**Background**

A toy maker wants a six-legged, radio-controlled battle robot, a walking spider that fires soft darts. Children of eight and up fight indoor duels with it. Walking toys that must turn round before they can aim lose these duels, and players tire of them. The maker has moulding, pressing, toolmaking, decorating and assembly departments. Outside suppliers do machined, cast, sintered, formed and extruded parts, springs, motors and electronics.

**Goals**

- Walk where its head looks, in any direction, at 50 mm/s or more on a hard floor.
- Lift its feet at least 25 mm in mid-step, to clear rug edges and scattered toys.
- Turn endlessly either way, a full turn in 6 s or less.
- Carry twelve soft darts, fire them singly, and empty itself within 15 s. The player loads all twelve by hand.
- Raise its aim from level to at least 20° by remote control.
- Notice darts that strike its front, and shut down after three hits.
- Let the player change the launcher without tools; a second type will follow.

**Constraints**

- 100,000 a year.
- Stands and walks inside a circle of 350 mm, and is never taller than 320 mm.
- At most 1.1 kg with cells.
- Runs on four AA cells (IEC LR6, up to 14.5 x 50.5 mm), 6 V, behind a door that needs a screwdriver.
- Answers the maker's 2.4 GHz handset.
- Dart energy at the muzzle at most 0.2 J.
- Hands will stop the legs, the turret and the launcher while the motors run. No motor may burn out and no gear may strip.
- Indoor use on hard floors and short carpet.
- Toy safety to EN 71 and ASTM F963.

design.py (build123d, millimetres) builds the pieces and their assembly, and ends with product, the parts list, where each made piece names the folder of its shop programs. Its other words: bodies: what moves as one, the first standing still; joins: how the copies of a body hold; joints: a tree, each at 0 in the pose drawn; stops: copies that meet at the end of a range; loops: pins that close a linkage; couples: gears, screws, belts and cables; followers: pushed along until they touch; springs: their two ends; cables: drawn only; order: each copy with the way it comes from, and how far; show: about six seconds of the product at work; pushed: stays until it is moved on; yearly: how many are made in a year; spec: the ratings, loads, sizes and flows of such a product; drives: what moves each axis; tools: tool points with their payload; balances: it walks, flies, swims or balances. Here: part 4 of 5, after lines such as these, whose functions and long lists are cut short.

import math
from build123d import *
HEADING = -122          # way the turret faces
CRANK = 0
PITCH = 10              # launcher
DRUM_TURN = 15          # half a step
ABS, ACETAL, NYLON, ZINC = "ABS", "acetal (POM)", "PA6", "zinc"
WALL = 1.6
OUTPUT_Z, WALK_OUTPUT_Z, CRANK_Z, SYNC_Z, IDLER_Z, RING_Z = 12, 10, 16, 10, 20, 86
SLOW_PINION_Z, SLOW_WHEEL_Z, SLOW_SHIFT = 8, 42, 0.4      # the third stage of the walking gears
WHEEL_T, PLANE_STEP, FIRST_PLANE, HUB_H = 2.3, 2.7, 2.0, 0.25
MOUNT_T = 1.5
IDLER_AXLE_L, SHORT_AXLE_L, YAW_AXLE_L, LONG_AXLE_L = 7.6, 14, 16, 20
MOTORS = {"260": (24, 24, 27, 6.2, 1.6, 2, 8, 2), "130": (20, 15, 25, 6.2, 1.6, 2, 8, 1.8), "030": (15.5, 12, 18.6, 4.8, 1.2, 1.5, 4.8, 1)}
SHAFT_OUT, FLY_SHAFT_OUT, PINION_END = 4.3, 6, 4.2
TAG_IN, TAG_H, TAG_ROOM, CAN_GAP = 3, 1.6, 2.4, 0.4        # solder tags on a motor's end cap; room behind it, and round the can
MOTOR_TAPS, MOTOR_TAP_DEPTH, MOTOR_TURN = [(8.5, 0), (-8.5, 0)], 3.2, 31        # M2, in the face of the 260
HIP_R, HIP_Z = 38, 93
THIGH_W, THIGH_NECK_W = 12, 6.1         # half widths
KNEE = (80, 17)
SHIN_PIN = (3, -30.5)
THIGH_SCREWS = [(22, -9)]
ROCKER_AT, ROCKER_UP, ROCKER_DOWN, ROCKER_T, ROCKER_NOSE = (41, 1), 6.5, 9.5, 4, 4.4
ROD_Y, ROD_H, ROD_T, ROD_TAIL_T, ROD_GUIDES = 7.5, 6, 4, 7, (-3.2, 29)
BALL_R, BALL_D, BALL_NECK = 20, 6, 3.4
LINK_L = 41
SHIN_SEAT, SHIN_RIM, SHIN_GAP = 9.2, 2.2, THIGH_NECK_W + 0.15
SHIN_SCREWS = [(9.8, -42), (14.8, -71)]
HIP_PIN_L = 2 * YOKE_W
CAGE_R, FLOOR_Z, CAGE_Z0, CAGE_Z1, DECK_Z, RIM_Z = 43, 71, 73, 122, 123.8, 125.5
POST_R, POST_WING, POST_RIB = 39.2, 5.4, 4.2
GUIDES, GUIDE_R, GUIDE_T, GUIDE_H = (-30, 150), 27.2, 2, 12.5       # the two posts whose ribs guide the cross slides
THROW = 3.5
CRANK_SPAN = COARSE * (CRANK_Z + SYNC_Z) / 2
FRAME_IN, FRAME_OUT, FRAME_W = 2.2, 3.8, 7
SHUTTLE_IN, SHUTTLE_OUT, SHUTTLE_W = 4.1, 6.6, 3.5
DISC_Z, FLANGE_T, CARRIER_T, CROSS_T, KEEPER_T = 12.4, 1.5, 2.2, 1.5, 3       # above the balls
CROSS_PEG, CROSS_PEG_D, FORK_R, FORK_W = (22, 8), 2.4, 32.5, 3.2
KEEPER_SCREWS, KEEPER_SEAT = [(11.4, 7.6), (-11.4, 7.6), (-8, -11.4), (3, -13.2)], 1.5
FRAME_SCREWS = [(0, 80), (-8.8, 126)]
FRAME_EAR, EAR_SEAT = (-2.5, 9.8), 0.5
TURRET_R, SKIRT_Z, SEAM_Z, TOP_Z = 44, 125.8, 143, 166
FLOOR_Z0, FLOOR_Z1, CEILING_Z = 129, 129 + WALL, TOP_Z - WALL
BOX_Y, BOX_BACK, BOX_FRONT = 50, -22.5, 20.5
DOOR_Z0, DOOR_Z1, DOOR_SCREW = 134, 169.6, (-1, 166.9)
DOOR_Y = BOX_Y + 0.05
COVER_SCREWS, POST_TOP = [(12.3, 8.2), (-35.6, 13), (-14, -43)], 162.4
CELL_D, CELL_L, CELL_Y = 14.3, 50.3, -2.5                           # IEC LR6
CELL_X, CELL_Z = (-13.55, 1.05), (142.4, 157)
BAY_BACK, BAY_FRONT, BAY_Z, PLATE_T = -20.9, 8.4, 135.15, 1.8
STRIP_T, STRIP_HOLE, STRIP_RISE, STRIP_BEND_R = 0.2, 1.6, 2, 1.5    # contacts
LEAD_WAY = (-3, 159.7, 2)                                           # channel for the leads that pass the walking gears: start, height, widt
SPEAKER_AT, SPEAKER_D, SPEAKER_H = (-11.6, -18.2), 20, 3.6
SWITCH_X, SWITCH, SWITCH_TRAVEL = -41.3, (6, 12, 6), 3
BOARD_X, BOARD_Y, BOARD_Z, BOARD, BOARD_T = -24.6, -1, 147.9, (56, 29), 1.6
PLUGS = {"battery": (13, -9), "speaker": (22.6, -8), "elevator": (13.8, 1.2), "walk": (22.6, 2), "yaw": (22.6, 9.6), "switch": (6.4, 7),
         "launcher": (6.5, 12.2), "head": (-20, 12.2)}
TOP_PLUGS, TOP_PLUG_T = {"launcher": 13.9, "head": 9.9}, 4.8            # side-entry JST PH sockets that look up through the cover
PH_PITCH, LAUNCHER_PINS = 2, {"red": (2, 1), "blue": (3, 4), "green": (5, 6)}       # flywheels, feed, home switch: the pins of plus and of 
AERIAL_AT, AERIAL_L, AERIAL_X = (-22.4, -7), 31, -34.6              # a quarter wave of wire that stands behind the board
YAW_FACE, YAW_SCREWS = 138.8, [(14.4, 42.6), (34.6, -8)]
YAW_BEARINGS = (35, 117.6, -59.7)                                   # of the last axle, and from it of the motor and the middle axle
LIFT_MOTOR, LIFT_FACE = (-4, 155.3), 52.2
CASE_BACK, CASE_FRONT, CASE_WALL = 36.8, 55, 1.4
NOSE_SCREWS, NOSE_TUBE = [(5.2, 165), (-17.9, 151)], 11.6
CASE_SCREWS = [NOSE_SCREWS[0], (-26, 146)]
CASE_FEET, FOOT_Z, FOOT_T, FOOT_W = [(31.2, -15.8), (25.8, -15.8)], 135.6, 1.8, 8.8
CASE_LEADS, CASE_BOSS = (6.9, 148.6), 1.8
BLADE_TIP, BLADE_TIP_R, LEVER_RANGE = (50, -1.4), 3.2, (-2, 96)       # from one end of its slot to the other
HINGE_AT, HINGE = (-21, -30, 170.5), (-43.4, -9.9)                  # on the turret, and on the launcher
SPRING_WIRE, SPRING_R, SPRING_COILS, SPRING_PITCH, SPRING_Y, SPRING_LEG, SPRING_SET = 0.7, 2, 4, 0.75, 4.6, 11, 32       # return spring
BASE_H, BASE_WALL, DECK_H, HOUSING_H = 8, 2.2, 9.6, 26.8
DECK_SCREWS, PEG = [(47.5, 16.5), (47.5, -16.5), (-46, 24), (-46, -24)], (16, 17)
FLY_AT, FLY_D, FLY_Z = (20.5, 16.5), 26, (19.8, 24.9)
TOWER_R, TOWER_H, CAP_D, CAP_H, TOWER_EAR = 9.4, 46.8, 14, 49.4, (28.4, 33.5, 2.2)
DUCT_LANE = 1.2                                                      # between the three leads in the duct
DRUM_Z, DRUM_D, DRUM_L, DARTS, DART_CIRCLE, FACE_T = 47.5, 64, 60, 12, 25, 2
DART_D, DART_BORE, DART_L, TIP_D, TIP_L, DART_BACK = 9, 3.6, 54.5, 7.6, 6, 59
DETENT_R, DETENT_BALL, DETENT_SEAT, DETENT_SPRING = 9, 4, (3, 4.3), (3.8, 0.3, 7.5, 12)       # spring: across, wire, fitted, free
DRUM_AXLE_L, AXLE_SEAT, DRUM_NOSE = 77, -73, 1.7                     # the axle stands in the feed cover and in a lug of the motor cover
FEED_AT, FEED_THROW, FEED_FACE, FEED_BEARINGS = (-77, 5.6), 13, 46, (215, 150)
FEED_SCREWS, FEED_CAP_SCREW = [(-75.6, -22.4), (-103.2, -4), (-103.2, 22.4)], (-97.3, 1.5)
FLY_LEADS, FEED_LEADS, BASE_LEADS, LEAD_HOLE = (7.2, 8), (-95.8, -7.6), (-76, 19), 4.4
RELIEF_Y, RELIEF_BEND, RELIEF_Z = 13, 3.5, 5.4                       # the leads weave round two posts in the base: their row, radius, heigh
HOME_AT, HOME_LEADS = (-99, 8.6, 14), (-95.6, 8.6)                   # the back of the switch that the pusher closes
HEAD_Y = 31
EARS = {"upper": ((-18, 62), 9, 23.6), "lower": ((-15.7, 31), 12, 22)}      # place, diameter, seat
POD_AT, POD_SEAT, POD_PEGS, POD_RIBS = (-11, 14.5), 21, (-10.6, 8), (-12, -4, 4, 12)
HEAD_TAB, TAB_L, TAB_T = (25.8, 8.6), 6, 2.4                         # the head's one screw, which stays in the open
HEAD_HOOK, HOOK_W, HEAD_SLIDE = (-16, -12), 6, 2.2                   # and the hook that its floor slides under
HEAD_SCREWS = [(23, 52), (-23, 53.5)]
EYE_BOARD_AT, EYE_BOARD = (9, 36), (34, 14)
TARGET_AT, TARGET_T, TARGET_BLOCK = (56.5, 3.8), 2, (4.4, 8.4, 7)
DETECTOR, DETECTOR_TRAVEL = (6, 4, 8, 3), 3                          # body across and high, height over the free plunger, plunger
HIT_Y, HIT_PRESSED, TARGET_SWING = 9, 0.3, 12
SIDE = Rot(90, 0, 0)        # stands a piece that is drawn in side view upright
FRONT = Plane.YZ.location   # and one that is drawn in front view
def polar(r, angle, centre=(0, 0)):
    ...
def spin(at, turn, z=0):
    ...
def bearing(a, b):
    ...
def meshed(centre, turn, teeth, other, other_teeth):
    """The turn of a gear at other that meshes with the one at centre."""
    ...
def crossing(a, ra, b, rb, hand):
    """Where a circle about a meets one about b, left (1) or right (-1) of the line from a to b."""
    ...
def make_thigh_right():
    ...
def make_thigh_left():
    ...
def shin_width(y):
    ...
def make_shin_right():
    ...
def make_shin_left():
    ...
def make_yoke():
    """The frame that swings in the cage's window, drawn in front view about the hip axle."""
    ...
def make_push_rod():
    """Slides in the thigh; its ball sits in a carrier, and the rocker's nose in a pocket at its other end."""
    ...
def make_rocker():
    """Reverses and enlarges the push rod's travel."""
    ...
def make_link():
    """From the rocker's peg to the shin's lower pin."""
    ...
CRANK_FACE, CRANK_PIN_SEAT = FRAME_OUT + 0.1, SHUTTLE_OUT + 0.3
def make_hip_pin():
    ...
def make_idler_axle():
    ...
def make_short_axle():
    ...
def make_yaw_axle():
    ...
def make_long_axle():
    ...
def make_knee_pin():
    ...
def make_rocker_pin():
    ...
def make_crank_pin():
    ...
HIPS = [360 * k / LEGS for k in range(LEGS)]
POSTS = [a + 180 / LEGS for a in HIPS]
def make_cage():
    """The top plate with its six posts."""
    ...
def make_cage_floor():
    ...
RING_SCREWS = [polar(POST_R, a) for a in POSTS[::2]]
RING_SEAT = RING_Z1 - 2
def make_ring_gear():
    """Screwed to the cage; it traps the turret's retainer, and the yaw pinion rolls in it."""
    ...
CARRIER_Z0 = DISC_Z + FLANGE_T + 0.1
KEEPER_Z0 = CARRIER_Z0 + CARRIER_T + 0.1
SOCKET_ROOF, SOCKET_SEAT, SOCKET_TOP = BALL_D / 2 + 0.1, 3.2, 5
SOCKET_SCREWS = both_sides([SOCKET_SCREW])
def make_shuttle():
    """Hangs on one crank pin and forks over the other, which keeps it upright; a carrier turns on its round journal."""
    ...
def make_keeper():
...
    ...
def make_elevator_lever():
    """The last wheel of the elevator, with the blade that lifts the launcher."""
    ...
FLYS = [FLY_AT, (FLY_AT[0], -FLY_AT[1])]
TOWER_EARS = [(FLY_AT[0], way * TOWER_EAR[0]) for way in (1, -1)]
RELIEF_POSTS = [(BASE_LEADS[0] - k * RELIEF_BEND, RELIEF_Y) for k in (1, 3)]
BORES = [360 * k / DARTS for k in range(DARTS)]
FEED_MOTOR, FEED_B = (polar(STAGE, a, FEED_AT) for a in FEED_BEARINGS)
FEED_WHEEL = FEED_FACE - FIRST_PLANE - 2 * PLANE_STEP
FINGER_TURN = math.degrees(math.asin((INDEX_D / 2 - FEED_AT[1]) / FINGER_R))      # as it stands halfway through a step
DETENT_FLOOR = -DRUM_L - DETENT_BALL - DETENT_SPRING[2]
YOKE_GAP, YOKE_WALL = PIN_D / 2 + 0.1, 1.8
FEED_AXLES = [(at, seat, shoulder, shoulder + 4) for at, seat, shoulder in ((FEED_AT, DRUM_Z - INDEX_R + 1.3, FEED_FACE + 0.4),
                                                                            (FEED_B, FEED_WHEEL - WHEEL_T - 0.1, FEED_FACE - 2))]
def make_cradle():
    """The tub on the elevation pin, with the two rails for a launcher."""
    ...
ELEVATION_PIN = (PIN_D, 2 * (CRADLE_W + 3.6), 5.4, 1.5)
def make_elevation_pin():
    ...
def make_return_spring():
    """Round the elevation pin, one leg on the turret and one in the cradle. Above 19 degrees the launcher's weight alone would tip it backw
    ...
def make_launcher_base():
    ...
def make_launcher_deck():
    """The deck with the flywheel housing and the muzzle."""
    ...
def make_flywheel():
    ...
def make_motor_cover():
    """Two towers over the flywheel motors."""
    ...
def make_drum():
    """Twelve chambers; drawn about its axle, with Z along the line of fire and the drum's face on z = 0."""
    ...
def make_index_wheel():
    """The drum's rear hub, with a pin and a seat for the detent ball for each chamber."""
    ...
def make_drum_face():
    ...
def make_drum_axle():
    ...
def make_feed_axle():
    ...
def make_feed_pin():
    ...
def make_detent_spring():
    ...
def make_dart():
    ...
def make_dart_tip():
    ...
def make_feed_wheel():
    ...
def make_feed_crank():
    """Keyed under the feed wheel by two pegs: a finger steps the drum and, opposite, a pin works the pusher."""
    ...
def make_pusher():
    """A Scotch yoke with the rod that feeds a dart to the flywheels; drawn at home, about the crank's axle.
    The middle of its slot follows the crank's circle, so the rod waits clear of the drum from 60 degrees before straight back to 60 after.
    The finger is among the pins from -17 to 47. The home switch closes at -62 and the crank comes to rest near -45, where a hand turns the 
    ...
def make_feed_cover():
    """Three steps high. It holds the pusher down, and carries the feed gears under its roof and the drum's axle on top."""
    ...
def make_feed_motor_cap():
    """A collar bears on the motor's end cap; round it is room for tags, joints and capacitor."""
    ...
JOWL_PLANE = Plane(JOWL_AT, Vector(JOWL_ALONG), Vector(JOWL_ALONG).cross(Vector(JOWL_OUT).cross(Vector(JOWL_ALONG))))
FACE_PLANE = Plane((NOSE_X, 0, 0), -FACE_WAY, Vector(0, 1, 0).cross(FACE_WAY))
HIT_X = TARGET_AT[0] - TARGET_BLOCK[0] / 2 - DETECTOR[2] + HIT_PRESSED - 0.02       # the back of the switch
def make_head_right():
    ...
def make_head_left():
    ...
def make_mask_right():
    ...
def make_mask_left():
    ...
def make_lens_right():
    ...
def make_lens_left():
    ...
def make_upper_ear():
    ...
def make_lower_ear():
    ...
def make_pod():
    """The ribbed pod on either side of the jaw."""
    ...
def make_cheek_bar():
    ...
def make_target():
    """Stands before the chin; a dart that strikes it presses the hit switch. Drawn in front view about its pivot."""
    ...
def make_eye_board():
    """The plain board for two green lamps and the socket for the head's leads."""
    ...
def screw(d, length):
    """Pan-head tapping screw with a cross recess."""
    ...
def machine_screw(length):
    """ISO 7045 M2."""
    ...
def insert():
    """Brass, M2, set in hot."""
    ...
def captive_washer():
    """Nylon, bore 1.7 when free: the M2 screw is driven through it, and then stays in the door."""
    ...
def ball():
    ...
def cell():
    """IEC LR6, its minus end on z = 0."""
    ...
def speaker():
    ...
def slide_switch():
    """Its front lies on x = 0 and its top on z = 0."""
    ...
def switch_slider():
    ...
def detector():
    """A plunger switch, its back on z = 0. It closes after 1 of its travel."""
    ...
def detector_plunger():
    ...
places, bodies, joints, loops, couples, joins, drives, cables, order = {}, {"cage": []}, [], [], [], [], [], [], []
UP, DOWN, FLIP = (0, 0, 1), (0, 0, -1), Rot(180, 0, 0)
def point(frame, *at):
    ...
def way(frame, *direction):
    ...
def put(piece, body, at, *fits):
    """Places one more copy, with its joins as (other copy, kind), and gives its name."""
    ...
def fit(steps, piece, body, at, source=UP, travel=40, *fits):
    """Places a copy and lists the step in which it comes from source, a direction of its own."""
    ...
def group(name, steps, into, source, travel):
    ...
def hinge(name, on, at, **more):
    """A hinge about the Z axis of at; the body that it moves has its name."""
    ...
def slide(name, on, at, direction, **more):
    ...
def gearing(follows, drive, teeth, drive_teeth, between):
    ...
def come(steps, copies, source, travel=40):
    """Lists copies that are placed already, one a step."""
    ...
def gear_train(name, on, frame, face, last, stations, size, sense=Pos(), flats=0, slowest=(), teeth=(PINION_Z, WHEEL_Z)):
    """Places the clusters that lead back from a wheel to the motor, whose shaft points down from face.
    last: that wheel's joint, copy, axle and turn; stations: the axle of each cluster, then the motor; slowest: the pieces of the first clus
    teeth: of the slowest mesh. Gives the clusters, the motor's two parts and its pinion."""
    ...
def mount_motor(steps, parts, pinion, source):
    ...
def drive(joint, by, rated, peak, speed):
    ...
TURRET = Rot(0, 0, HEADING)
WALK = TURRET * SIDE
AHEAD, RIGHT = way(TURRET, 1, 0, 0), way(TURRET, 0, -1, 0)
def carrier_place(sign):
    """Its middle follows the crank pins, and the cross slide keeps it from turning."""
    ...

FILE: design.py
def build_leg(n, hip, socket, carrier):
    """Solves one leg's linkage from the place of its ball, and builds the leg."""
    reach, across, rise = point((Rot(0, 0, hip) * Pos(HIP_R, 0, HIP_Z)).inverse() * socket, 0, 0, 0)
    tail = math.sqrt(reach ** 2 + across ** 2 + rise ** 2 - ROD_Y ** 2)
    stroke = HIP_R - BALL_R - tail
    yoke = Rot(0, 0, hip) * Pos(HIP_R, 0, HIP_Z) * Rot(0, 0, bearing((reach, across), (0, 0)))
    thigh = yoke * SIDE * Rot(0, 0, math.degrees(math.atan2(ROD_Y, tail) - math.atan2(rise, math.hypot(reach, across))))
    rock = -math.degrees(math.asin(stroke / ROCKER_UP))
    peg = polar(ROCKER_DOWN, rock - 90, ROCKER_AT)
    pin = crossing(peg, LINK_L, KNEE, math.hypot(*SHIN_PIN), -1)
    rod, rocker, link = thigh * Pos(stroke, ROD_Y), thigh * spin(ROCKER_AT, rock), thigh * spin(peg, bearing(peg, pin))
    shin = thigh * spin(KNEE, bearing(KNEE, pin) - bearing((0, 0), SHIN_PIN))
    swing, lift, knee, steps = f"swing {n}", f"lift {n}", f"knee {n}", []
    left = fit(steps, "Thigh left", lift, thigh)
    fit(steps, "Push rod", f"rod {n}", rod)
    fit(steps, "Rocker", f"rocker {n}", rocker)
    fit(steps, "Link", f"link {n}", link)
    fit(steps, "Thigh right", lift, thigh)
    fit(steps, "Long screw", lift, thigh * Pos(*THIGH_SCREWS[0], THIGH_W - 0.4))
    fit(steps, "Rocker pin", lift, thigh * Pos(*ROCKER_AT, THIGH_W), UP, 40, (left, "press"))
    frame = fit(steps, "Yoke", swing, yoke * FRONT, DOWN, 40)
    fit(steps, "Hip pin", swing, yoke * SIDE * Pos(0, 0, HIP_PIN_L / 2) * FLIP, DOWN, 40, (frame, "press"))
    inner = fit(steps, "Shin left", knee, shin, DOWN)
    fit(steps, "Shin right", knee, shin)
    for x, y in SHIN_SCREWS:
        fit(steps, "Long screw", knee, shin * Pos(x, y, shin_width(y) - 0.3))
    for at in ((0, 0), SHIN_PIN):
        fit(steps, "Knee pin", knee, shin * Pos(*at, SHIN_SEAT), UP, 40, (inner, "press"))
    hinge(swing, "cage", yoke)
    hinge(lift, swing, thigh)
    hinge(knee, lift, shin)
    hinge(f"rocker {n}", lift, rocker)
    hinge(f"link {n}", f"rocker {n}", link)
    slide(f"rod {n}", lift, rod, (1, 0, 0))
    loops.append({"between": [carrier, f"rod {n}"], "type": "ball", "at": point(socket, 0, 0, 0)})
    loops.append({"between": [f"rod {n}", f"rocker {n}"], "type": "slot", "at": point(rocker, 0, ROCKER_UP, 0), "axis": way(rocker, *UP),
                  "along": way(rod, 0, 1, 0)})
    loops.append({"between": [f"link {n}", knee], "at": point(link, LINK_L, 0, 0), "axis": way(link, *UP)})
    return steps, way(thigh, 1, 0, 0)


def build_tripod(sign):
    """A shuttle with its carrier and three legs; sign is 1 for the upper one."""
    level = "upper" if sign > 0 else "lower"
    body, shuttle_body, steps = f"{level} carrier", f"{level} shuttle", []
    carrier = carrier_place(sign)
    shuttle = Pos(carrier.position) * TURRET * (Pos() if sign > 0 else FLIP)
    fit(steps, "Shuttle", shuttle_body, shuttle)
    fit(steps, f"{level.title()} carrier", body, carrier, (0, 0, sign))
    along = Rot(0, 0, GUIDES[sign < 0])
    cross = along * Pos(point(along.inverse() * carrier, 0, 0, 0)[0], 0, carrier.position.Z) * (Pos() if sign > 0 else FLIP)
    fit(steps, "Cross slide", f"{level} cross", cross)
    fit(steps, "Keeper", shuttle_body, shuttle)
    for at in KEEPER_SCREWS:
        fit(steps, "Screw", shuttle_body, shuttle * Pos(*at, KEEPER_Z0 + KEEPER_SEAT))
    hinge(shuttle_body, "walk" if sign > 0 else "lower crank", WALK * Pos(*polar(sign * THROW, CRANK, UPPER_CRANK if sign > 0 else LOWER_CRANK)))
    loops.append({"between": [shuttle_body, "lower crank" if sign > 0 else "walk"], "type": "slot", "at": point(shuttle, 0, SHUTTLE_IN + 1, -CRANK_SPAN),
                  "axis": way(WALK, *UP), "along": UP})
    loops.append({"between": [shuttle_body, body], "at": point(carrier, 0, 0, sign * (CARRIER_Z0 + 1)), "axis": UP})
    joints.append({"name": f"{level} cross", "type": "turn-slide", "on": "cage", "moves": f"{level} cross", "at": point(cross, 0, 2000, KEEPER_Z0), "axis": UP})
    slide(body, f"{level} cross", carrier * Rot(0, 0, GUIDES[0]) * Pos(CROSS_PEG[0], 0, sign * (KEEPER_Z0 + CROSS_T / 2)), (0, 1, 0))
    for arm in HIPS[::2]:
        hip, socket = (arm + GUIDES[sign < 0] - GUIDES[0]) % 360, carrier * Rot(0, 0, arm) * Pos(BALL_R, 0, 0)
        n = HIPS.index(hip) + 1
        leg, outward = build_leg(n, hip, socket, body)
        group(f"leg {n}", leg, steps, outward, 50)
        fit(steps, f"{level.title()} socket", body, socket, (0, 0, -sign), 30)
        for at in SOCKET_SCREWS:
            fit(steps, "Long screw", body, socket * Pos(*at, sign * SOCKET_SEAT) * (FLIP if sign > 0 else Pos()))
    return steps


def crank_pin(body, centre, sign):
    """sign is 1 on the turret's left, where the upper carrier's shuttle runs."""
    at = WALK * Pos(*polar(sign * THROW, CRANK, centre), -sign * CRANK_PIN_SEAT) * (FLIP if sign > 0 else Pos())
    pin = put("Crank pin", body, at, (bodies[body][0], "press"))
    order.append({"put": [pin], "path": [way(at, 0, 0, 28), way(TURRET, -sign * THROW, 0, 0), way(at, 0, 0, 50)]})        # in between two yokes


# ---- Crank frame, legs and cage
sync_turn = meshed(UPPER_CRANK, CRANK, CRANK_Z, SYNC_AT, SYNC_Z)
idler_turn = meshed(UPPER_CRANK, CRANK, CRANK_Z, IDLER_AT, IDLER_Z)
frame_left = fit(order, "Frame left", "yaw", WALK)
for name, piece, at, turn in (("walk", "Crank", UPPER_CRANK, CRANK), ("lower crank", "Crank", LOWER_CRANK, CRANK),
                              ("sync gear", "Sync gear", SYNC_AT, sync_turn), ("idler", "Idler gear", IDLER_AT, idler_turn)):
    fit(order, piece, name, WALK * spin(at, turn))
    hinge(name, "yaw", WALK * Pos(*at))
gearing("sync gear", "walk", SYNC_Z, CRANK_Z, ["Sync gear-1", "Crank-1"])
gearing("lower crank", "sync gear", CRANK_Z, SYNC_Z, ["Crank-2", "Sync gear-1"])
gearing("idler", "walk", IDLER_Z, CRANK_Z, ["Idler gear-1", "Crank-1"])
frame_right = fit(order, "Frame right", "yaw", WALK)
for at in (SYNC_AT, IDLER_AT):
    fit(order, "Idler axle", "yaw", WALK * Pos(*at, FRAME_OUT) * FLIP, DOWN, 30, (frame_right, "press"))
fit(order, "Screw", "yaw", WALK * Pos(*FRAME_SCREWS[1], -FRAME_OUT) * FLIP)
for piece, at, z in (("Long axle", WALK_A, WALK_SEAT), ("Short axle", WALK_B, WALK_FACE - MOUNT_T - SHORT_AXLE_L)):
    fit(order, piece, "yaw", WALK * Pos(*at, z), UP, 30, (frame_left, "press"))
output_turn, output_z = meshed(IDLER_AT, idler_turn, IDLER_Z, WALK_A, WALK_OUTPUT_Z), WALK_FACE - FIRST_PLANE - 2 * PLANE_STEP
output = fit(order, "Walk output gear", "walk output", WALK * spin(WALK_A, output_turn, output_z) * FLIP, DOWN, 30)
hinge("walk output", "yaw", WALK * Pos(*WALK_A, output_z - 1))
gearing("walk output", "idler", WALK_OUTPUT_Z, IDLER_Z, [output, "Idler gear-1"])
clusters, walk_motor, walk_pinion = gear_train("walk", "yaw", WALK, WALK_FACE, ("walk output", output, WALK_A, output_turn), [WALK_B, WALK_A, WALK_MOTOR],
                                               "260", flats=MOTOR_TURN, slowest=[["Walk cluster gear"], ["Walk clutch pinion", "Clutch wheel"]],
                                               teeth=(SLOW_PINION_Z, SLOW_WHEEL_Z))
come(order, clusters, RIGHT, 30)
drive("walk", walk_motor, 0.28, 0.47, 420)
crank_pin("walk", UPPER_CRANK, -1)
group("upper tripod", build_tripod(1), order, DOWN, 70)
crank_pin("walk", UPPER_CRANK, 1)
crank_pin("lower crank", LOWER_CRANK, 1)
fit(order, "Screw", "yaw", WALK * Pos(*FRAME_SCREWS[0], -FRAME_OUT) * FLIP)
group("lower tripod", build_tripod(-1), order, DOWN, 150)
crank_pin("lower crank", LOWER_CRANK, -1)
fit(order, "Cage floor", "cage", Pos(), DOWN, 100)
fit(order, "Cage", "cage", Pos(), UP, 100)
for angle in POSTS:
    fit(order, "Cage screw", "cage", Pos(*polar(POST_R, angle), FLOOR_Z - 1) * FLIP)
hinge("yaw", "cage", TURRET)

# ---- Turret bearing, bowl and the motors for walking and yaw
retainer = fit(order, "Retainer", "yaw", TURRET, UP, 60)
ring = fit(order, "Ring gear", "cage", Pos(), UP, 60)
for at in RING_SCREWS:
    fit(order, "Long screw", "cage", Pos(*at, RING_SEAT))
bowl = fit(order, "Turret bowl", "yaw", TURRET, UP, 60)
for at in (*RETAINER_AT, *FRAME_EARS):
    fit(order, "Screw", "yaw", TURRET * Pos(*at, FLOOR_Z1 + EAR_SEAT * (at in FRAME_EARS)), UP, 60)
steps = []
fit(steps, "Walk motor mount", "yaw", WALK)
mount_motor(steps, walk_motor, walk_pinion, RIGHT)
for at in WALK_MOTOR_SCREWS:
    fit(steps, "Motor screw", "yaw", WALK * Pos(*at, WALK_FACE - MOUNT_T) * FLIP)
order += [{"group": "walking motor", "steps": steps},
          {"put": ["@walking motor"], "path": [way(TURRET, 0, -3, 0), way(WALK, *polar(3, bearing(WALK_A, WALK_MOTOR)), 0), way(TURRET, -3, 0, 50)]}]
fit(order, "Screw", "yaw", WALK * Pos(*WALK_SCREW, WALK_FACE))
for at in WALK_FEET:
    fit(order, "Screw", "yaw", TURRET * Pos(*at, WALK_LUG_Z + WALK_LUG_T - 0.1), UP, 60)

for piece, at, z in (("Yaw axle", YAW_A, CAGE_Z1 + 0.3), ("Short axle", YAW_B, YAW_FACE - 0.3 - SHORT_AXLE_L)):
    fit(order, piece, "yaw", TURRET * Pos(*at, z), UP, 40, (retainer, "press"))
output_turn, output_z = YAW_BEARINGS[0] - (HEADING + YAW_BEARINGS[0]) * RING_Z / OUTPUT_Z, YAW_FACE - FIRST_PLANE - 2 * PLANE_STEP
output, wheel = (fit(order, piece, "yaw output", TURRET * spin(YAW_A, output_turn, output_z) * FLIP, DOWN, 40)
                 for piece in ("Yaw clutch pinion", "Clutch wheel"))
hinge("yaw output", "yaw", TURRET * Pos(*YAW_A, output_z - 1))
gearing("yaw output", "yaw", OUTPUT_Z, RING_Z, [output, ring])
clusters, yaw_motor, pinion = gear_train("yaw", "yaw", TURRET, YAW_FACE, ("yaw output", wheel, YAW_A, output_turn), [YAW_B, YAW_A, YAW_MOTOR], "130")
order += [{"put": [gear], "path": [[0, 0, 10.5], way(TURRET, 0, 2.5, 0), [0, 0, 30]]} for gear in clusters]
drive("yaw", yaw_motor, 0.3, 0.55, 75)
steps = []
fit(steps, "Yaw motor mount", "yaw", TURRET)
mount_motor(steps, yaw_motor, pinion, UP)
group("yaw motor", steps, order, UP, 50)
for at in YAW_SCREWS:
    fit(order, "Screw", "yaw", TURRET * Pos(*at, YAW_FACE), UP, 60)

# ---- Elevator: the lever stands where its tip carries the launcher
ELEVATOR = TURRET * FRONT
underside = HINGE_AT[2] - HINGE[1] / math.cos(math.radians(PITCH)) + (LEVER_Z - HINGE_AT[0]) * math.tan(math.radians(PITCH))
LEVER_TURN = math.degrees(math.asin((underside - BLADE_TIP_R - LEVER_AT[1]) / math.hypot(*BLADE_TIP))) - bearing((0, 0), BLADE_TIP)
steps, nose = [], []
back = fit(steps, "Elevator back", "yaw", ELEVATOR)
for piece, at in (("Long axle", LEVER_AT), ("Short axle", LIFT_MOTOR)):
    fit(steps, piece, "yaw", ELEVATOR * Pos(*at, CASE_BACK - MOUNT_T - CASE_BOSS), DOWN, 30, (back, "press"))
lever = fit(steps, "Elevator lever", "elevator", ELEVATOR * spin(LEVER_AT, 180 - LEVER_TURN, LEVER_Z + WHEEL_T) * FLIP, DOWN)
hinge("elevator", "yaw", ELEVATOR * Pos(*LEVER_AT, LEVER_Z + 1) * FLIP, range=[round(end - LEVER_TURN, 1) for end in LEVER_RANGE])
clusters, elevator_motor, pinion = gear_train("elevator", "yaw", ELEVATOR, LIFT_FACE, ("elevator", lever, LEVER_AT, 180 - LEVER_TURN),
                                              [LIFT_MOTOR, LEVER_AT] * 2 + [LIFT_MOTOR], "130", FLIP, 90, [["Elevator clutch pinion", "Clutch wheel"]])
come(steps, clusters, AHEAD)
drive("elevator", elevator_motor, 0.08, 0.11, 50)       # what the clutch passes; launcher and spring take 0.037
fit(nose, "Elevator case", "yaw", ELEVATOR)
mount_motor(nose, elevator_motor, pinion, AHEAD)
nose[-1]["travel"] = 30
fit(nose, "Elevator nose", "yaw", ELEVATOR)
for at in NOSE_SCREWS:
    fit(nose, "Nose screw", "yaw", ELEVATOR * Pos(*at, CASE_FRONT + NOSE_TUBE))
group("elevator case", nose, steps, AHEAD, 30)
for at in CASE_SCREWS:
    fit(steps, "Screw", "yaw", ELEVATOR * Pos(*at, CASE_BACK - MOUNT_T) * FLIP)
group("elevator", steps, order, UP, 50)
for at in CASE_FEET:
    fit(order, "Screw", "yaw", TURRET * Pos(*at, FOOT_Z + FOOT_T + 0.07), UP, 60)

# ---- Electrics and cover
steps, plate_place = [], WALK * Pos(0, 0, -CELL_Y)
plate = fit(steps, "Contact plate", "yaw", plate_place)
for piece, (_, at, turn) in PLATE_CONTACTS.items():
    fit(steps, piece, "yaw", plate_place * spin(at, turn) * FLIP, UP, 10, (plate, "stake"))
group("contact plate", steps, order, UP, 50)
switch_place = TURRET * Pos(SWITCH_X, 0, SEAM_Z)
order.append({"put": [put("Power switch", "yaw", switch_place), put("Power switch slider", "power", switch_place * Pos(0, SWITCH_TRAVEL / 2, 0))], "from": UP,
              "travel": 40})
slide("power", "yaw", switch_place * Pos(1.8, 0, -3), (0, 1, 0), range=[-SWITCH_TRAVEL, 0], holds_by=["Power switch slider-1", "Power switch-1"])
MAIN_BOARD = TURRET * Plane((BOARD_X, BOARD_Y, BOARD_Z), (0, -1, 0), (-1, 0, 0)).location
fit(order, "Main board", "yaw", MAIN_BOARD, (0, 1, 0), 50)
steps = []
cover = fit(steps, "Turret cover", "yaw", TURRET)
fit(steps, "Speaker", "yaw", TURRET * Pos(*SPEAKER_AT, CEILING_Z) * FLIP, UP, 30, (cover, "glue"))
fit(steps, "Door insert", "yaw", WALK * Pos(*DOOR_SCREW, 0.45 - BOX_Y) * FLIP, UP, 10, (cover, "press"))        # melted in
group("cover", steps, order, UP, 60)
for at in COVER_SCREWS:
    fit(order, "Screw", "yaw", TURRET * Pos(*at, TOP_Z - 1.9))

# ---- Head
HEAD = TURRET * Pos(0, HEAD_Y, TOP_Z) * SIDE


def facing(x, y):
    """A place in the head's middle that looks ahead."""
    return HEAD * Plane((x, y, 0), (0, 0, -1), (1, 0, 0)).location


def either(plane, side):
    """A place on the head's right, or its mirror image, looking in."""
    flipped = lambda v: (v.X, v.Y, side * v.Z)
    return HEAD * Plane(flipped(plane.origin), flipped(plane.x_dir), flipped(plane.z_dir * side)).location


def fit_detector(steps, name, on, at, pressed, source, *fits):
    """A switch whose plunger stands pressed in so far."""
    steps.append({"put": [put("Detector switch", on, at, *fits), put("Detector plunger", name, at * Pos(0, 0, -pressed))], "from": source, "travel": 20})
    slide(name, on, at * Pos(0, 0, 3), UP, range=[round(pressed - DETECTOR_TRAVEL, 2), round(pressed, 2)])


steps = []
halves = {-1: fit(steps, "Head left", "yaw", HEAD)}
EYE_PLACE = facing(EYE_BOARD_AT[0] - BOARD_T, EYE_BOARD_AT[1])
fit(steps, "Eye board", "yaw", EYE_PLACE, (-1, 0, 0))
fit_detector(steps, "hit switch", "yaw", facing(HIT_X, HIT_Y), HIT_PRESSED, RIGHT)
fit(steps, "Target", "target", facing(*TARGET_AT), (-1, 0, 0))
hinge("target", "yaw", HEAD * Pos(*TARGET_AT), range=[0, TARGET_SWING], holds_by="load")
halves[1] = fit(steps, "Head right", "yaw", HEAD)
for at in HEAD_SCREWS:
    fit(steps, "Screw", "yaw", HEAD * Pos(*at, 2))
for side, hand in ((1, "right"), (-1, "left")):
    lens = fit(steps, f"Lens {hand}", "yaw", either(FACE_PLANE, side), (0, 0, side), 30, (halves[side], "glue"))
    fit(steps, f"Mask {hand}", "yaw", either(FACE_PLANE, side), (0, 0, side), 30, (lens, "glue"))
# The head's plug goes in first, while the head hangs on the slack of its lead
order += [{"group": "head", "steps": steps}, {"put": ["@head"], "path": [way(TURRET, HEAD_SLIDE, 0, 0), [0, 0, 30]]}]
fit(order, "Long screw", "yaw", HEAD * Pos(*HEAD_TAB, TAB_T / 2 + 2))
for side in (1, -1):
    trim = [("Pod", Plane((*POD_AT, POD_SEAT))), ("Cheek bar", JOWL_PLANE),
            *((f"{level.title()} ear", Plane((*at, seat))) for level, (at, _, seat) in EARS.items())]
    for piece, plane in trim:
        fit(order, piece, "yaw", either(plane, side) * (Pos() if side > 0 else FLIP), UP, 15, (halves[side], "glue"))

# ---- Cells and door
for x, z, plus_out in ((CELL_X[0], CELL_Z[0], True), (CELL_X[1], CELL_Z[0], False), (CELL_X[1], CELL_Z[1], True), (CELL_X[0], CELL_Z[1], False)):
    at = WALK * Pos(x, z, CELL_L + STRIP_T - DOOR_Y) * FLIP if plus_out else WALK * Pos(x, z, -CELL_Y - STRIP_T - CELL_L)
    fit(order, "Cell", "yaw", at, UP if plus_out else DOWN, 70)
steps, door_place = [], WALK * Pos(0, 0, -DOOR_Y)
door = fit(steps, "Battery door", "yaw", door_place)
for at, turn in DOOR_BRIDGES:
    fit(steps, "Bridge contact", "yaw", door_place * spin(at, turn), UP, 10, (door, "stake"))
fit(steps, "Captive washer", "yaw", door_place * Pos(*DOOR_SCREW), UP, 10, (door, "press"))
order += [{"group": "door", "steps": steps}, {"put": ["@door"], "path": [[0, 0, 1.3], way(TURRET, 0, 20, 0)]}]
fit(order, "Door screw", "yaw", door_place * Pos(*DOOR_SCREW, -WALL) * FLIP)

# ---- Launcher
LAUNCHER = TURRET * Pos(*HINGE_AT) * Rot(0, -PITCH, 0) * Pos(-HINGE[0], 0, -HINGE[1])
DRUM = LAUNCHER * Pos(0, 0, DRUM_Z) * FRONT * Rot(0, 0, DRUM_TURN)
RISE, FIRE, SINK = way(LAUNCHER, *UP), way(LAUNCHER, 1, 0, 0), way(LAUNCHER, *DOWN)
launcher, deck, feed, drum = [], [], [], []
RETURN_SPRING = LAUNCHER * Pos(HINGE[0], SPRING_Y, HINGE[1]) * SIDE
steps = []
cradle = fit(steps, "Cradle", "elevation", LAUNCHER)
fit(steps, "Return spring", "elevation", RETURN_SPRING, (0, 1, 0), 25)
group("cradle", steps, order, UP, 30)
fit(order, "Elevation pin", "yaw", TURRET * Pos(*HINGE_AT) * SIDE * Pos(0, 0, ELEVATION_PIN[1] / 2), UP, 40, (cover, "press"))
fit(launcher, "Launcher base", "elevation", LAUNCHER, UP, 40, (cradle, "snap"))
deck_plate = fit(deck, "Launcher deck", "elevation", LAUNCHER)
HOME_PRESSED = HOME_AT[0] + DETECTOR[2] - (FEED_AT[0] - FEED_THROW - YOKE_GAP - YOKE_WALL)
fit_detector(deck, "home switch", "elevation", LAUNCHER * Pos(*HOME_AT) * FRONT, HOME_PRESSED, RISE, (deck_plate, "glue"))
for hand, at in zip(("left", "right"), FLYS):
    body, seat = f"{hand} flywheel", LAUNCHER * Pos(*at, HOUSING_H) * FLIP
    parts = [put("Flywheel motor", "elevation", seat), put("Flywheel rotor", body, seat)]
    mount_motor(deck, parts, put("Flywheel", body, LAUNCHER * Pos(*at), (parts[1], "press")), RISE)
    deck[-1]["travel"] = 30
    hinge(body, "elevation", seat if hand == "right" else seat * FLIP)
    drive(body, parts, 0.0006, 0.002, 72000)
group("deck", deck, launcher, RISE, 30)
for at in DECK_SCREWS:
    fit(launcher, "Screw", "elevation", LAUNCHER * Pos(*at, DECK_H))
fit(launcher, "Pusher", "pusher", LAUNCHER * Pos(*FEED_AT))
slide("pusher", "elevation", LAUNCHER * Pos(FEED_AT[0] - FEED_THROW, 0, DECK_H + 1), (1, 0, 0), range=[0, 2 * FEED_THROW])

feed_cover = fit(feed, "Feed cover", "elevation", LAUNCHER)
wheel = put("Feed wheel", "feed", LAUNCHER * spin(FEED_AT, FINGER_TURN))
crank = put("Feed crank", "feed", LAUNCHER * spin(FEED_AT, FINGER_TURN))
hinge("feed", "elevation", LAUNCHER * Pos(*FEED_AT, FEED_WHEEL - 1) * FLIP)
clusters, feed_motor, pinion = gear_train("feed", "elevation", LAUNCHER, FEED_FACE, ("feed", wheel, FEED_AT, FINGER_TURN),
                                          [FEED_B, FEED_AT, FEED_MOTOR], "030", FLIP)
mount_motor(feed, feed_motor, pinion, RISE)
drive("feed", feed_motor, 0.02, 0.05, 360)      # a dart a second; the step over the detent takes 0.014
fit(feed, "Feed motor cap", "elevation", LAUNCHER)
fit(feed, "Screw", "elevation", LAUNCHER * Pos(*FEED_CAP_SCREW, FEED_FACE + 1.5))
for gears, piece, (at, seat, _, _) in zip((clusters[::-1], [wheel, crank]), ("Feed pin", "Feed axle"), FEED_AXLES[::-1]):
    come(feed, gears, SINK)
    fit(feed, piece, "elevation", LAUNCHER * Pos(*at, seat) * FLIP, UP, 40, (feed_cover, "press"))
fit(feed, "Drum axle", "elevation", DRUM * Pos(0, 0, AXLE_SEAT), UP, 30, (feed_cover, "press"))

chambers = fit(drum, "Drum", "drum", DRUM)
fit(drum, "Drum face", "drum", DRUM, UP, 20, (chambers, "glue"))
fit(drum, "Index wheel", "drum", DRUM, DOWN, 20, (chambers, "glue"))
hinge("drum", "elevation", DRUM * Pos(0, 0, -DRUM_L / 2), holds_by=["Detent ball-1", "Index wheel-1"])
for angle in BORES:
    at, body = DRUM * Pos(*polar(DART_CIRCLE, angle), -DART_BACK), "shot" if angle == 270 else "drum"
    dart = fit(drum, "Dart", body, at, UP, 60, *([(chambers, "press")] if body == "drum" else []))
    fit(drum, "Dart tip", body, at * Pos(0, 0, DART_L), UP, 20, (dart, "glue"))
    if body == "shot":
        slide("shot", "drum", at, UP, range=[0, 130], comes_out=True, holds_by=[dart, chambers], after={"feed": 35})
DETENT = LAUNCHER * Pos(DETENT_FLOOR, DETENT_R, DRUM_Z) * FRONT
fit(feed, "Detent spring", "elevation", DETENT, UP, 20)
fit(feed, "Detent ball", "detent", DETENT * Pos(0, 0, DETENT_SPRING[2] + DETENT_BALL / 2), UP, 20)
slide("detent", "elevation", DETENT * Pos(0, 0, DETENT_SPRING[2] + DETENT_BALL / 2), UP, range=[0, 1.3])
group("drum", drum, feed, FIRE, 80)
group("feed", feed, launcher, RISE, 70)
for at in FEED_SCREWS:
    fit(launcher, "Long screw", "elevation", LAUNCHER * Pos(*at, DECK_H + WALL), UP, 70)
fit(launcher, "Motor cover", "elevation", LAUNCHER)
for at in TOWER_EARS:
    fit(launcher, "Long screw", "elevation", LAUNCHER * Pos(*at, TOWER_EAR[1] + TOWER_EAR[2]))
# The launcher is plugged in and slid onto the rails from the front, as the player does
order += [{"group": "launcher", "steps": launcher}, {"put": ["@launcher"], "path": [way(LAUNCHER, 28, 0, 0), way(LAUNCHER, 0, 0, 80)]}]
hinge("elevation", "yaw", TURRET * Pos(*HINGE_AT) * SIDE, range=[-PITCH, 28 - PITCH])


# ---- Leads

def cable(d, colour, *runs, aside=(0, 0, 0)):
    """Runs of (body, frame, points); a point may end in the way that the lead takes there."""
    stops = [(body, Vector(point(frame * Pos(aside), *p[:3])), Vector(way(frame, *p[3])) if len(p) > 3 else None) for body, frame, points in runs
             for p in points]
    along = lambda k: (stops[min(k + 1, len(stops) - 1)][1] - stops[max(k - 1, 0)][1])
    cables.append({"d": d, "finish": f"{colour} rubber",
                   "through": [[body, list(at), [round(v, 4) for v in (heading or along(k)).normalized()]] for k, (body, at, heading) in enumerate(stops)]})


def pair(d, colour, aside, *runs):
    """A coloured lead and its black return, side by side."""
    cable(d, colour, *runs, aside=aside)
    cable(d, "black", *runs, aside=tuple(-v for v in aside))


def from_plug(name, side=0.0):
    """Where a lead leaves the main board, in the turret."""
    u, v = PLUGS[name]
    forward = list(PLUGS).index(name) < 5
    return BOARD_X - BOARD_T * (not forward), BOARD_Y - u + side, BOARD_Z + v, (1 if forward else -1, 0, 0)


def in_turret(*points):
    return "yaw", TURRET, points


def motor_tags(piece, copy, size, frame=TURRET):
    """The middles of a placed motor's tags."""
    return [point(frame.inverse() * places[piece][copy], *tag) for tag in tags(size, TAG_H / 2)]


for colour, side, ((x, z), _) in zip(("black", "red"), (-1, 1), SOLDER_TAGS):
    y = CELL_Y - TAG_EYE
    cable(1.3, colour, in_turret(from_plug("battery", side), (-14 + 1.5 * side, -12 + side / 2, 143.5, (0.3, 0, 1)), (x, y, z, (0.2 - 0.4 * (side > 0), 0.4, 1))))
pair(1.3, "red", (0, 1, 0), in_turret(from_plug("switch"), (SWITCH_X + 4.4, 3.6, SEAM_Z, DOWN)))
pair(0.9, "white", (0, 0.75, 0), in_turret(from_plug("speaker"), (SPEAKER_AT[0], SPEAKER_AT[1] + 2, CEILING_Z - SPEAKER_H, UP)))
aerial = (BOARD_X - BOARD_T, BOARD_Y - AERIAL_AT[0], BOARD_Z + AERIAL_AT[1])
cable(0.9, "white", in_turret((*aerial, (-1, 0, 0)), (AERIAL_X, aerial[1], aerial[2] + 5, UP), (AERIAL_X, aerial[1], aerial[2] + AERIAL_L - 8, UP)))
for colour, side, (x, y, z) in zip(("red", "black"), (1, -1), sorted(motor_tags("Motor 260", 0, "260"), key=lambda tag: -tag[2])):
    cable(1.1, colour, in_turret(from_plug("walk", side), (-12, -30 + side, 149 + 2 * side), (-6.6, -39.6, 148 + 4 * side, (1, -0.8, 0)),
                                 (min(x - 3, 4), -44.6, z, (1, 0, 0)), (x, y, z, (1, 0.3, 0))))


def past_gears(row, side):
    """Through the contact plate's channel and over the post of the walking motor's screw."""
    y, z = CELL_Y - PLATE_T - 0.6 - row, LEAD_WAY[1] + side / 2
    return [(LEAD_WAY[0], y, z, (1, 0, 0)), (BAY_FRONT - 1.3, y, z, (1, 0, 0)), (WALK_SCREW[0], y, WALK_SCREW[1] + 3.9 + side / 2, (1, 0, 0))]


for colour, side, (x, y, z) in zip(("blue", "black"), (1, -1), sorted(motor_tags("Motor 130", 1, "130"), key=lambda tag: -tag[1])):
    u, v = CASE_LEADS[0], CASE_LEADS[1] + side / 2
    inside = [(x, u - 2.9, v + 0.3, (0.3, -1, 0.5))] if side > 0 else [(x, u - 4.4, v + 0.8, (0, -1, 0)), (x, LIFT_MOTOR[0], v + 0.5, (0, -1, 0)), (x, y + 1.6, z - 3.6)]
    cable(0.9, colour, in_turret(from_plug("elevator", side), (-13, -10.6, 155 + side), *past_gears(1, side), (25.5, 1, 157 + side), (CASE_BACK - 4, u, v, (1, 0, 0)),
                                 (LIFT_FACE + 21, u, v, (1, 0, 0)), *inside, (x, y, z, UP)))

for colour, side, (x, y, z) in zip(("yellow", "black"), (1, -1), sorted(motor_tags("Motor 130", 0, "130"), key=lambda tag: tag[1])):
    around = [] if side > 0 else [(19, 13.4, 160.6, (-1, 0.8, 0)), (9.8, 23, 161.4, (0, 1, 0)), (9.8, 34, 161.4, (0, 1, 0)), (15, 42, 161.4, (1, 0, 0))]
    cable(0.9, colour, in_turret(from_plug("yaw", side), (-12, -14, 158.6 + side / 2), *past_gears(0, side), (23.4 - side, 1.4, 162 + side / 2, (0, 1, 0)), *around,
                                 (x, y - side * 4.2, CEILING_Z - 0.7, (0, side, 1)), (x, y, z, (0, side, 0))))


def from_top(name, side):
    """Where a lead leaves one of the two plugs on the turret's top."""
    u, v = PLUGS[name]
    return BOARD_X - BOARD_T - TOP_PLUG_T / 2, BOARD_Y - u + side, BOARD_Z + v, UP


for colour, side in (("red", 1), ("green", -1)):
    x, y, *_ = from_top("head", 2 * side)
    pair(0.9, colour, (0, 1, 0), in_turret(from_top("head", 2 * side), (x, y, TOP_Z + 0.8, UP), (x + 4.6, y, TOP_Z + 4.2, (1, 0, 0.3)),
                                           (-14, y + 4, TOP_Z + 12), (-21, HEAD_Y + 2 * side, TOP_Z + 22, UP),
                                           (EYE_BOARD_AT[0] - BOARD_T, HEAD_Y + 2 * side, TOP_Z + EYE_BOARD_AT[1], (1, 0, 0))))
pair(0.9, "green", (0, 0, 0.5), ("yaw", HEAD,
                                 [(EYE_BOARD_AT[0], EYE_BOARD_AT[1] - 3, 0, (1, 0, 0)), (26, 20, 0), (HIT_X - 6, HIT_Y, 0, (1, 0, 0)),
                                  (HIT_X, HIT_Y, 0, (1, 0, 0))]))
FLY_TAGS = [sorted(motor_tags("Flywheel motor", k, "030", LAUNCHER), key=lambda tag: abs(tag[1])) for k in (0, 1)]
TO_FLYWHEELS = [(-84, FLY_LEADS[1] - 1, 4.8, (1, 0, 0)), (0, FLY_LEADS[1], 4.8, (1, 0, 0)), (*FLY_LEADS, BASE_H, UP), (*FLY_LEADS, HOUSING_H + 3, UP),
                (FLY_AT[0] - 6, 1, 37, (1, -0.4, 0.6))]
TO_FEED = [(FEED_LEADS[0] + 4, FEED_LEADS[1] + 3, 4.6), (*FEED_LEADS, DECK_H, UP), (*FEED_LEADS, FEED_FACE + 16, UP),
           (*polar(7, bearing(FEED_MOTOR, FEED_LEADS), FEED_MOTOR), FEED_FACE + MOTORS["030"][2] + 1, (1, 0.7, 0))]
TO_HOME = [(HOME_LEADS[0] + 3, HOME_LEADS[1] + 0.6, RELIEF_Z + 1, (-1, -0.3, 0)), (*HOME_LEADS, DECK_H, UP), (*HOME_LEADS, HOME_AT[2] - DETECTOR[0] / 2, UP)]
near, far = sorted(motor_tags("Motor 030", 0, "030", LAUNCHER), key=lambda tag: tag[1])


def over_can(hand, aside):
    """In the duct, at the rim of the left (1) or right (-1) flywheel motor."""
    return FLY_AT[0] + aside, hand * (FLY_AT[1] - MOTORS["030"][0] / 2), HOUSING_H + MOTORS["030"][2] + 0.6


def to_outer_tag(hand, side):
    """From the duct, ahead of (1) or behind (-1) a flywheel motor's inner tag and rear boss, to its outer tag."""
    rim, (inner, outer), out = over_can(hand, DUCT_LANE * side), FLY_TAGS[hand < 0], (0, hand, 0)
    return [(*rim, out), (FLY_AT[0] + 1.3 * side, inner[1], rim[2], out), (FLY_AT[0] + 3.3 * side, hand * FLY_AT[1], outer[2], out),
            (*outer, (-side, hand / 2, 0))]


def round_posts(hand, side):
    """Half a turn round each of the base's two posts, in an S; the six leads lie two abreast and three high."""
    first, second = RELIEF_POSTS
    turns = [(first, -1, (0, 60, 120)), (second, 1, (0, 60, 120, 180))]
    return [(*polar(RELIEF_BEND - sense * hand / 2, sense * a, post), RELIEF_Z + side, (*polar(1, sense * (a + 90)), 0)) for post, sense, angles in turns for a in angles]


def backward(points):
    return [(*at, tuple(-v for v in heading)) for *at, heading in reversed(points)]


# Both flywheel motors stand with the marked plus tag to the right: it is the left motor's inner tag and the right motor's outer one.
# Red joins the inner tags and black the outer ones, so the wheels turn against each other and both rims throw the dart forward
cable(0.9, "red", ("elevation", LAUNCHER, [(*at, (0, -1, 0)) for at in (FLY_TAGS[0][0], over_can(1, 0), over_can(-1, 0), FLY_TAGS[1][0])]))
cable(0.9, "black", ("elevation", LAUNCHER, [*backward(to_outer_tag(-1, 1)), *to_outer_tag(1, 1)]))
INTO_DUCT = [(FLY_AT[0] - DUCT_LANE, hand * 3.4, 42.4, (0, hand, 1.4)) for hand in (1, -1)]
ENDS = {"red": [[INTO_DUCT[0], (*over_can(1, -DUCT_LANE), (0, 1, 0)), (*FLY_TAGS[0][0], (0.5, 1, 0))], [INTO_DUCT[1], *to_outer_tag(-1, -1)]],
        "green": [[], []], "blue": [[(*near, (1, 0, 0))], [(FEED_MOTOR[0] - 4.8, FEED_MOTOR[1], far[2], (0, 1, 0)), (*far, (1, 0.3, 0))]]}
# The launcher's lead hangs in a loop behind the turret, long enough to slide the launcher off and reach the plug
for colour, side, lay, inside in (("red", -1, 1, TO_FLYWHEELS), ("green", 1, -1, TO_HOME), ("blue", 0, -1, TO_FEED)):
    for lead, hand, pin, end in zip((colour, "black"), (1, -1), LAUNCHER_PINS[colour], ENDS[colour]):
        across = PH_PITCH * (pin - 3.5)
        x, y, *_ = top = from_top("launcher", across)
        u, v = BASE_LEADS[0] + hand / 2, BASE_LEADS[1] + side
        cable(0.9, lead, in_turret(top, (x, y, TOP_Z + 1.5, UP), (x - 6, y, TOP_Z + 5.5, (-1, 0, 0)), (-48 - hand / 2, -10 + across / 2, 158, DOWN),
                                   (-55, -11 + side, 149 - hand / 2, (-1, 0, 0)), (-61 - hand / 2, -11 + side, 158, UP)),
              ("elevation", LAUNCHER, [(u, v, -3, UP), (u, v, 1.6, UP), (u, v - RELIEF_BEND - side, RELIEF_Z + side, (0, -1, 0)), *round_posts(hand, side),
                                       *((p[0] + 0.35 * hand, p[1] + 0.35 * hand * lay, *p[2:]) for p in inside), *end]))


def copies(piece, shape):
    return [at * shape for at in places[piece]]


if __name__ == "__main__":
    assembly = Compound(children=[
        *copies("Frame left", make_frame_left()),  # Frame left
        *copies("Crank", make_crank()),  # Crank
        *copies("Sync gear", make_sync_gear()),  # Sync gear
        *copies("Idler gear", make_idler_gear()),  # Idler gear
        *copies("Frame right", make_frame_right()),  # Frame right
        *copies("Idler axle", make_idler_axle()),  # Idler axle
        *copies("Screw", screw(2.2, 6.5)),  # Screw
        *copies("Long axle", make_long_axle()),  # Long axle
        *copies("Short axle", make_short_axle()),  # Short axle
        *copies("Walk output gear", make_walk_output_gear()),  # Walk output gear
        *copies("Walk cluster gear", make_walk_cluster_gear()),  # Walk cluster gear
        *copies("Walk clutch pinion", make_walk_clutch_pinion()),  # Walk clutch pinion
        *copies("Cluster gear", make_cluster_gear()),  # Cluster gear
        *copies("Motor pinion", make_motor_pinion()),  # Motor pinion
        *copies("Motor 260", motor("260", MOTOR_TAPS)),  # Motor 260
        *copies("Rotor 260", rotor("260", SHAFT_OUT)),  # Rotor 260
        *copies("Crank pin", make_crank_pin()),  # Crank pin
        *copies("Shuttle", make_shuttle()),  # Shuttle
        *copies("Upper carrier", make_upper_carrier()),  # Upper carrier
        *copies("Keeper", make_keeper()),  # Keeper
        *copies("Cross slide", make_cross_slide()),  # Cross slide
        *copies("Thigh left", make_thigh_left()),  # Thigh left
        *copies("Rocker", make_rocker()),  # Rocker
        *copies("Push rod", make_push_rod()),  # Push rod
        *copies("Link", make_link()),  # Link
        *copies("Thigh right", make_thigh_right()),  # Thigh right
        *copies("Long screw", screw(2.2, 9.5)),  # Long screw
        *copies("Rocker pin", make_rocker_pin()),  # Rocker pin
        *copies("Yoke", make_yoke()),  # Yoke
        *copies("Hip pin", make_hip_pin()),  # Hip pin
        *copies("Shin left", make_shin_left()),  # Shin left
        *copies("Shin right", make_shin_right()),  # Shin right
        *copies("Knee pin", make_knee_pin()),  # Knee pin
        *copies("Upper socket", make_upper_socket()),  # Upper socket
        *copies("Lower carrier", make_lower_carrier()),  # Lower carrier
        *copies("Lower socket", make_lower_socket()),  # Lower socket
        *copies("Cage", make_cage()),  # Cage
        *copies("Cage floor", make_cage_floor()),  # Cage floor
        *copies("Cage screw", screw(2.6, 9.5)),  # Cage screw
        *copies("Retainer", make_retainer()),  # Retainer
        *copies("Ring gear", make_ring_gear()),  # Ring gear
        *copies("Turret bowl", make_turret_bowl()),  # Turret bowl
        *copies("Walk motor mount", make_walk_motor_mount()),  # Walk motor mount
        *copies("Motor screw", machine_screw(4)),  # Motor screw
        *copies("Yaw axle", make_yaw_axle()),  # Yaw axle
        *copies("Yaw clutch pinion", make_yaw_clutch_pinion()),  # Yaw clutch pinion
        *copies("Clutch wheel", make_clutch_wheel()),  # Clutch wheel
        *copies("Motor 130", motor("130")),  # Motor 130
        *copies("Rotor 130", rotor("130", SHAFT_OUT)),  # Rotor 130
        *copies("Yaw motor mount", make_yaw_motor_mount()),  # Yaw motor mount
        *copies("Elevator back", make_elevator_back()),  # Elevator back
        *copies("Elevator lever", make_elevator_lever()),  # Elevator lever
        *copies("Elevator clutch pinion", make_elevator_clutch_pinion()),  # Elevator clutch pinion
        *copies("Elevator case", make_elevator_case()),  # Elevator case
        *copies("Elevator nose", make_elevator_nose()),  # Elevator nose
        *copies("Nose screw", screw(2.2, 16)),  # Nose screw
        *copies("Contact plate", make_contact_plate()),  # Contact plate
        *copies("Bridge contact", make_bridge_contact()),  # Bridge contact
        *copies("Minus contact", make_minus_contact()),  # Minus contact
        *copies("Plus contact", make_plus_contact()),  # Plus contact
        *copies("Power switch", slide_switch()),  # Power switch
        *copies("Power switch slider", switch_slider()),  # Power switch slider
        *copies("Main board", make_main_board()),  # Main board
        *copies("Turret cover", make_turret_cover()),  # Turret cover
        *copies("Speaker", speaker()),  # Speaker
        *copies("Door insert", insert()),  # Door insert
        *copies("Cell", cell()),  # Cell
        *copies("Battery door", make_battery_door()),  # Battery door
        *copies("Captive washer", captive_washer()),  # Captive washer
        *copies("Door screw", machine_screw(6)),  # Door screw
        *copies("Head left", make_head_left()),  # Head left
        *copies("Eye board", make_eye_board()),  # Eye board
        *copies("Detector switch", detector()),  # Detector switch
        *copies("Detector plunger", detector_plunger()),  # Detector plunger
        *copies("Target", make_target()),  # Target
        *copies("Head right", make_head_right()),  # Head right
        *copies("Lens right", make_lens_right()),  # Lens right
        *copies("Mask right", make_mask_right()),  # Mask right
        *copies("Lens left", make_lens_left()),  # Lens left
        *copies("Mask left", make_mask_left()),  # Mask left
        *copies("Pod", make_pod()),  # Pod
        *copies("Cheek bar", make_cheek_bar()),  # Cheek bar
        *copies("Upper ear", make_upper_ear()),  # Upper ear
        *copies("Lower ear", make_lower_ear()),  # Lower ear
        *copies("Cradle", make_cradle()),  # Cradle
        *copies("Return spring", make_return_spring()),  # Return spring
        *copies("Launcher base", make_launcher_base()),  # Launcher base
        *copies("Launcher deck", make_launcher_deck()),  # Launcher deck
        *copies("Flywheel motor", motor("030")),  # Flywheel motor
        *copies("Flywheel rotor", rotor("030", FLY_SHAFT_OUT)),  # Flywheel rotor
        *copies("Flywheel", make_flywheel()),  # Flywheel
        *copies("Motor cover", make_motor_cover()),  # Motor cover
        *copies("Pusher", make_pusher()),  # Pusher
        *copies("Feed cover", make_feed_cover()),  # Feed cover
        *copies("Feed wheel", make_feed_wheel()),  # Feed wheel
        *copies("Feed crank", make_feed_crank()),  # Feed crank
        *copies("Feed pinion", make_feed_pinion()),  # Feed pinion
        *copies("Motor 030", motor("030")),  # Motor 030
        *copies("Rotor 030", rotor("030", SHAFT_OUT)),  # Rotor 030
        *copies("Feed motor cap", make_feed_motor_cap()),  # Feed motor cap
        *copies("Feed axle", make_feed_axle()),  # Feed axle
        *copies("Feed pin", make_feed_pin()),  # Feed pin
        *copies("Drum", make_drum()),  # Drum
        *copies("Drum face", make_drum_face()),  # Drum face
        *copies("Index wheel", make_index_wheel()),  # Index wheel
        *copies("Dart", make_dart()),  # Dart
        *copies("Dart tip", make_dart_tip()),  # Dart tip
        *copies("Detent spring", make_detent_spring()),  # Detent spring
        *copies("Detent ball", ball()),  # Detent ball
        *copies("Drum axle", make_drum_axle()),  # Drum axle
        *copies("Elevation pin", make_elevation_pin()),  # Elevation pin
    ])

GREY, BLACK, WHITE, RED = "#4b4d57 plastic", "#1d1e22 plastic", "white plastic", "#a01820 plastic"


def made(folder, material, finish, **more):
    return {"folder": folder, "material": material, "finish": finish, **more}


product = {
    "name": "Six-legged radio-controlled battle spider",
    "yearly": 100000,
    "pieces": {
        "Frame left": made("frame_left", ACETAL, BLACK),
        "Crank": made("crank", ZINC, ZINC),
        "Sync gear": made("sync_gear", ZINC, ZINC),
        "Idler gear": made("idler_gear", ZINC, ZINC),
        "Frame right": made("frame_right", ACETAL, BLACK),
        "Idler axle": made("idler_axle", "cold-heading steel C10C", "blackened steel"),
        "Screw": {"bought": "TAPPING 2.2x6.5", "finish": "blackened steel"},
        "Long axle": made("long_axle", "cold-heading steel C10C", "blackened steel"),
        "Short axle": made("short_axle", "cold-heading steel C10C", "blackened steel"),
        "Walk output gear": made("walk_output_gear", ZINC, ZINC),
        "Walk cluster gear": made("walk_cluster_gear", ZINC, ZINC),
        "Walk clutch pinion": made("walk_clutch_pinion", ACETAL, WHITE),
        "Cluster gear": made("cluster_gear", ACETAL, WHITE),
        "Motor pinion": made("motor_pinion", NYLON, WHITE),
        "Motor 260": {"bought": "brushed DC motor 260, 6 V 2 W 9600 rpm, knurled shaft, capacitor and thermistor", "finish": "zinc steel", "grams": 27,
                      "threads": [{"male": False, "d": 2, "pitch": 0.4, "from": [*at, 0], "to": [*at, -MOTOR_TAP_DEPTH]} for at in MOTOR_TAPS]},
        "Rotor 260": {"bought": "brushed DC motor 260, 6 V 2 W 9600 rpm, knurled shaft, capacitor and thermistor", "finish": "steel", "grams": 0.7},
        "Crank pin": made("crank_pin", "cold-heading steel C10C", "blackened steel"),
        "Shuttle": made("shuttle", ACETAL, WHITE),
        "Upper carrier": made("upper_carrier", NYLON, BLACK),
        "Keeper": made("keeper", ACETAL, WHITE),
        "Cross slide": made("cross_slide", ACETAL, WHITE),
        "Thigh left": made("thigh_left", ABS, GREY),
        "Rocker": made("rocker", NYLON, WHITE),
        "Push rod": made("push_rod", ACETAL, BLACK),
        "Link": made("link", ACETAL, BLACK),
        "Thigh right": made("thigh_right", ABS, GREY),
        "Long screw": {"bought": "TAPPING 2.2x9.5", "finish": "blackened steel"},
        "Rocker pin": made("rocker_pin", "cold-heading steel C10C", "blackened steel"),
        "Yoke": made("yoke", ACETAL, GREY),
        "Hip pin": made("hip_pin", "cold-heading steel C10C", "blackened steel"),
        "Shin left": made("shin_left", ABS, GREY),
        "Shin right": made("shin_right", ABS, GREY),
        "Knee pin": made("knee_pin", "cold-heading steel C10C", "blackened steel"),
        "Upper socket": made("upper_socket", NYLON, BLACK),
        "Lower carrier": made("lower_carrier", NYLON, BLACK),
        "Lower socket": made("lower_socket", NYLON, BLACK),
        "Cage": made("cage", ABS, GREY),
        "Cage floor": made("cage_floor", ABS, GREY),
        "Cage screw": {"bought": "TAPPING 2.6x9.5", "finish": "blackened steel"},
        "Retainer": made("retainer", ACETAL, BLACK),
        "Ring gear": made("ring_gear", ABS, BLACK),
        "Turret bowl": made("turret_bowl", ABS, GREY),
        "Walk motor mount": made("walk_motor_mount", ABS, BLACK),
        "Motor screw": {"bought": "ISO7045 M2x4", "finish": "blackened steel"},
        "Yaw axle": made("yaw_axle", "cold-heading steel C10C", "blackened steel"),
        "Yaw clutch pinion": made("yaw_clutch_pinion", ACETAL, WHITE),
        "Clutch wheel": made("clutch_wheel", NYLON, WHITE),
        "Motor 130": {"bought": "brushed DC motor 130, 6 V 0.5 W 9100 rpm, knurled shaft, capacitor", "finish": "zinc steel", "grams": 17},
        "Rotor 130": {"bought": "brushed DC motor 130, 6 V 0.5 W 9100 rpm, knurled shaft, capacitor", "finish": "steel", "grams": 0.7},
        "Yaw motor mount": made("yaw_motor_mount", ABS, BLACK),
        "Elevator back": made("elevator_back", ABS, GREY),
        "Elevator lever": made("elevator_lever", NYLON, GREY),
        "Elevator clutch pinion": made("elevator_clutch_pinion", ACETAL, WHITE),
        "Elevator case": made("elevator_case", ABS, GREY),
        "Elevator nose": made("elevator_nose", ABS, GREY),
        "Nose screw": {"bought": "TAPPING 2.2x16", "finish": "zinc steel"},
        "Contact plate": made("contact_plate", ABS, BLACK),
        "Bridge contact": made("bridge_contact", "stainless spring steel 301", "nickel", flexible=True),
        "Minus contact": made("minus_contact", "stainless spring steel 301", "nickel", flexible=True),
        "Plus contact": made("plus_contact", "stainless spring steel 301", "nickel"),
        "Power switch": {"bought": "slide switch 12 x 6, 3 A", "finish": "black plastic", "grams": 1},
        "Power switch slider": {"bought": "slide switch 12 x 6, 3 A", "finish": "black plastic", "grams": 0.2},
        "Main board": made("main_board", "FR4", "#1f7a3a plastic"),
        "Turret cover": made("turret_cover", ABS, GREY),
        "Speaker": {"bought": "loudspeaker 20 mm, 32 ohm 0.5 W", "finish": "black plastic", "grams": 2.5},
        "Door insert": {"bought": "INSERT M2x4"},
        "Cell": {"bought": "CELL AA", "grams": 23},
        "Battery door": made("battery_door", ABS, GREY),
        "Captive washer": {"bought": "nylon retaining washer for M2, 4 x 0.45", "finish": "white plastic", "material": "PA6", "grams": 0.01},
        "Door screw": {"bought": "ISO7045 M2x6", "finish": "blackened steel"},
        "Head left": made("head_left", ABS, RED),
        "Eye board": made("eye_board", "FR4", "#1f7a3a plastic"),
        "Detector switch": {"bought": "detector switch 6 x 6 x 4, travel 3, 0.35 N, 50 mA", "finish": "black plastic", "grams": 0.25},
        "Detector plunger": {"bought": "detector switch 6 x 6 x 4, travel 3, 0.35 N, 50 mA", "finish": "black plastic", "grams": 0.05},
        "Target": made("target", ABS, GREY),
        "Head right": made("head_right", ABS, RED),
        "Lens right": made("lens_right", "PC", "#b4f08c clear"),
        "Mask right": made("mask_right", ABS, BLACK),
        "Lens left": made("lens_left", "PC", "#b4f08c clear"),
        "Mask left": made("mask_left", ABS, BLACK),
        "Pod": made("pod", ABS, GREY),
        "Cheek bar": made("cheek_bar", ABS, GREY),
        "Upper ear": made("upper_ear", ABS, BLACK),
        "Lower ear": made("lower_ear", ABS, BLACK),
        "Cradle": made("cradle", ABS, BLACK),
        "Return spring": made("return_spring", "spring steel", "steel", flexible=True),
        "Launcher base": made("launcher_base", ABS, GREY),
        "Launcher deck": made("launcher_deck", ABS, GREY),
        "Flywheel motor": {"bought": "brushed DC motor 030, 6 V 0.8 W 17000 rpm, knurled shaft, capacitor and thermistor", "finish": "zinc steel", "grams": 10.5},
        "Flywheel rotor": {"bought": "brushed DC motor 030, 6 V 0.8 W 17000 rpm, knurled shaft, capacitor and thermistor", "finish": "steel", "grams": 0.3},
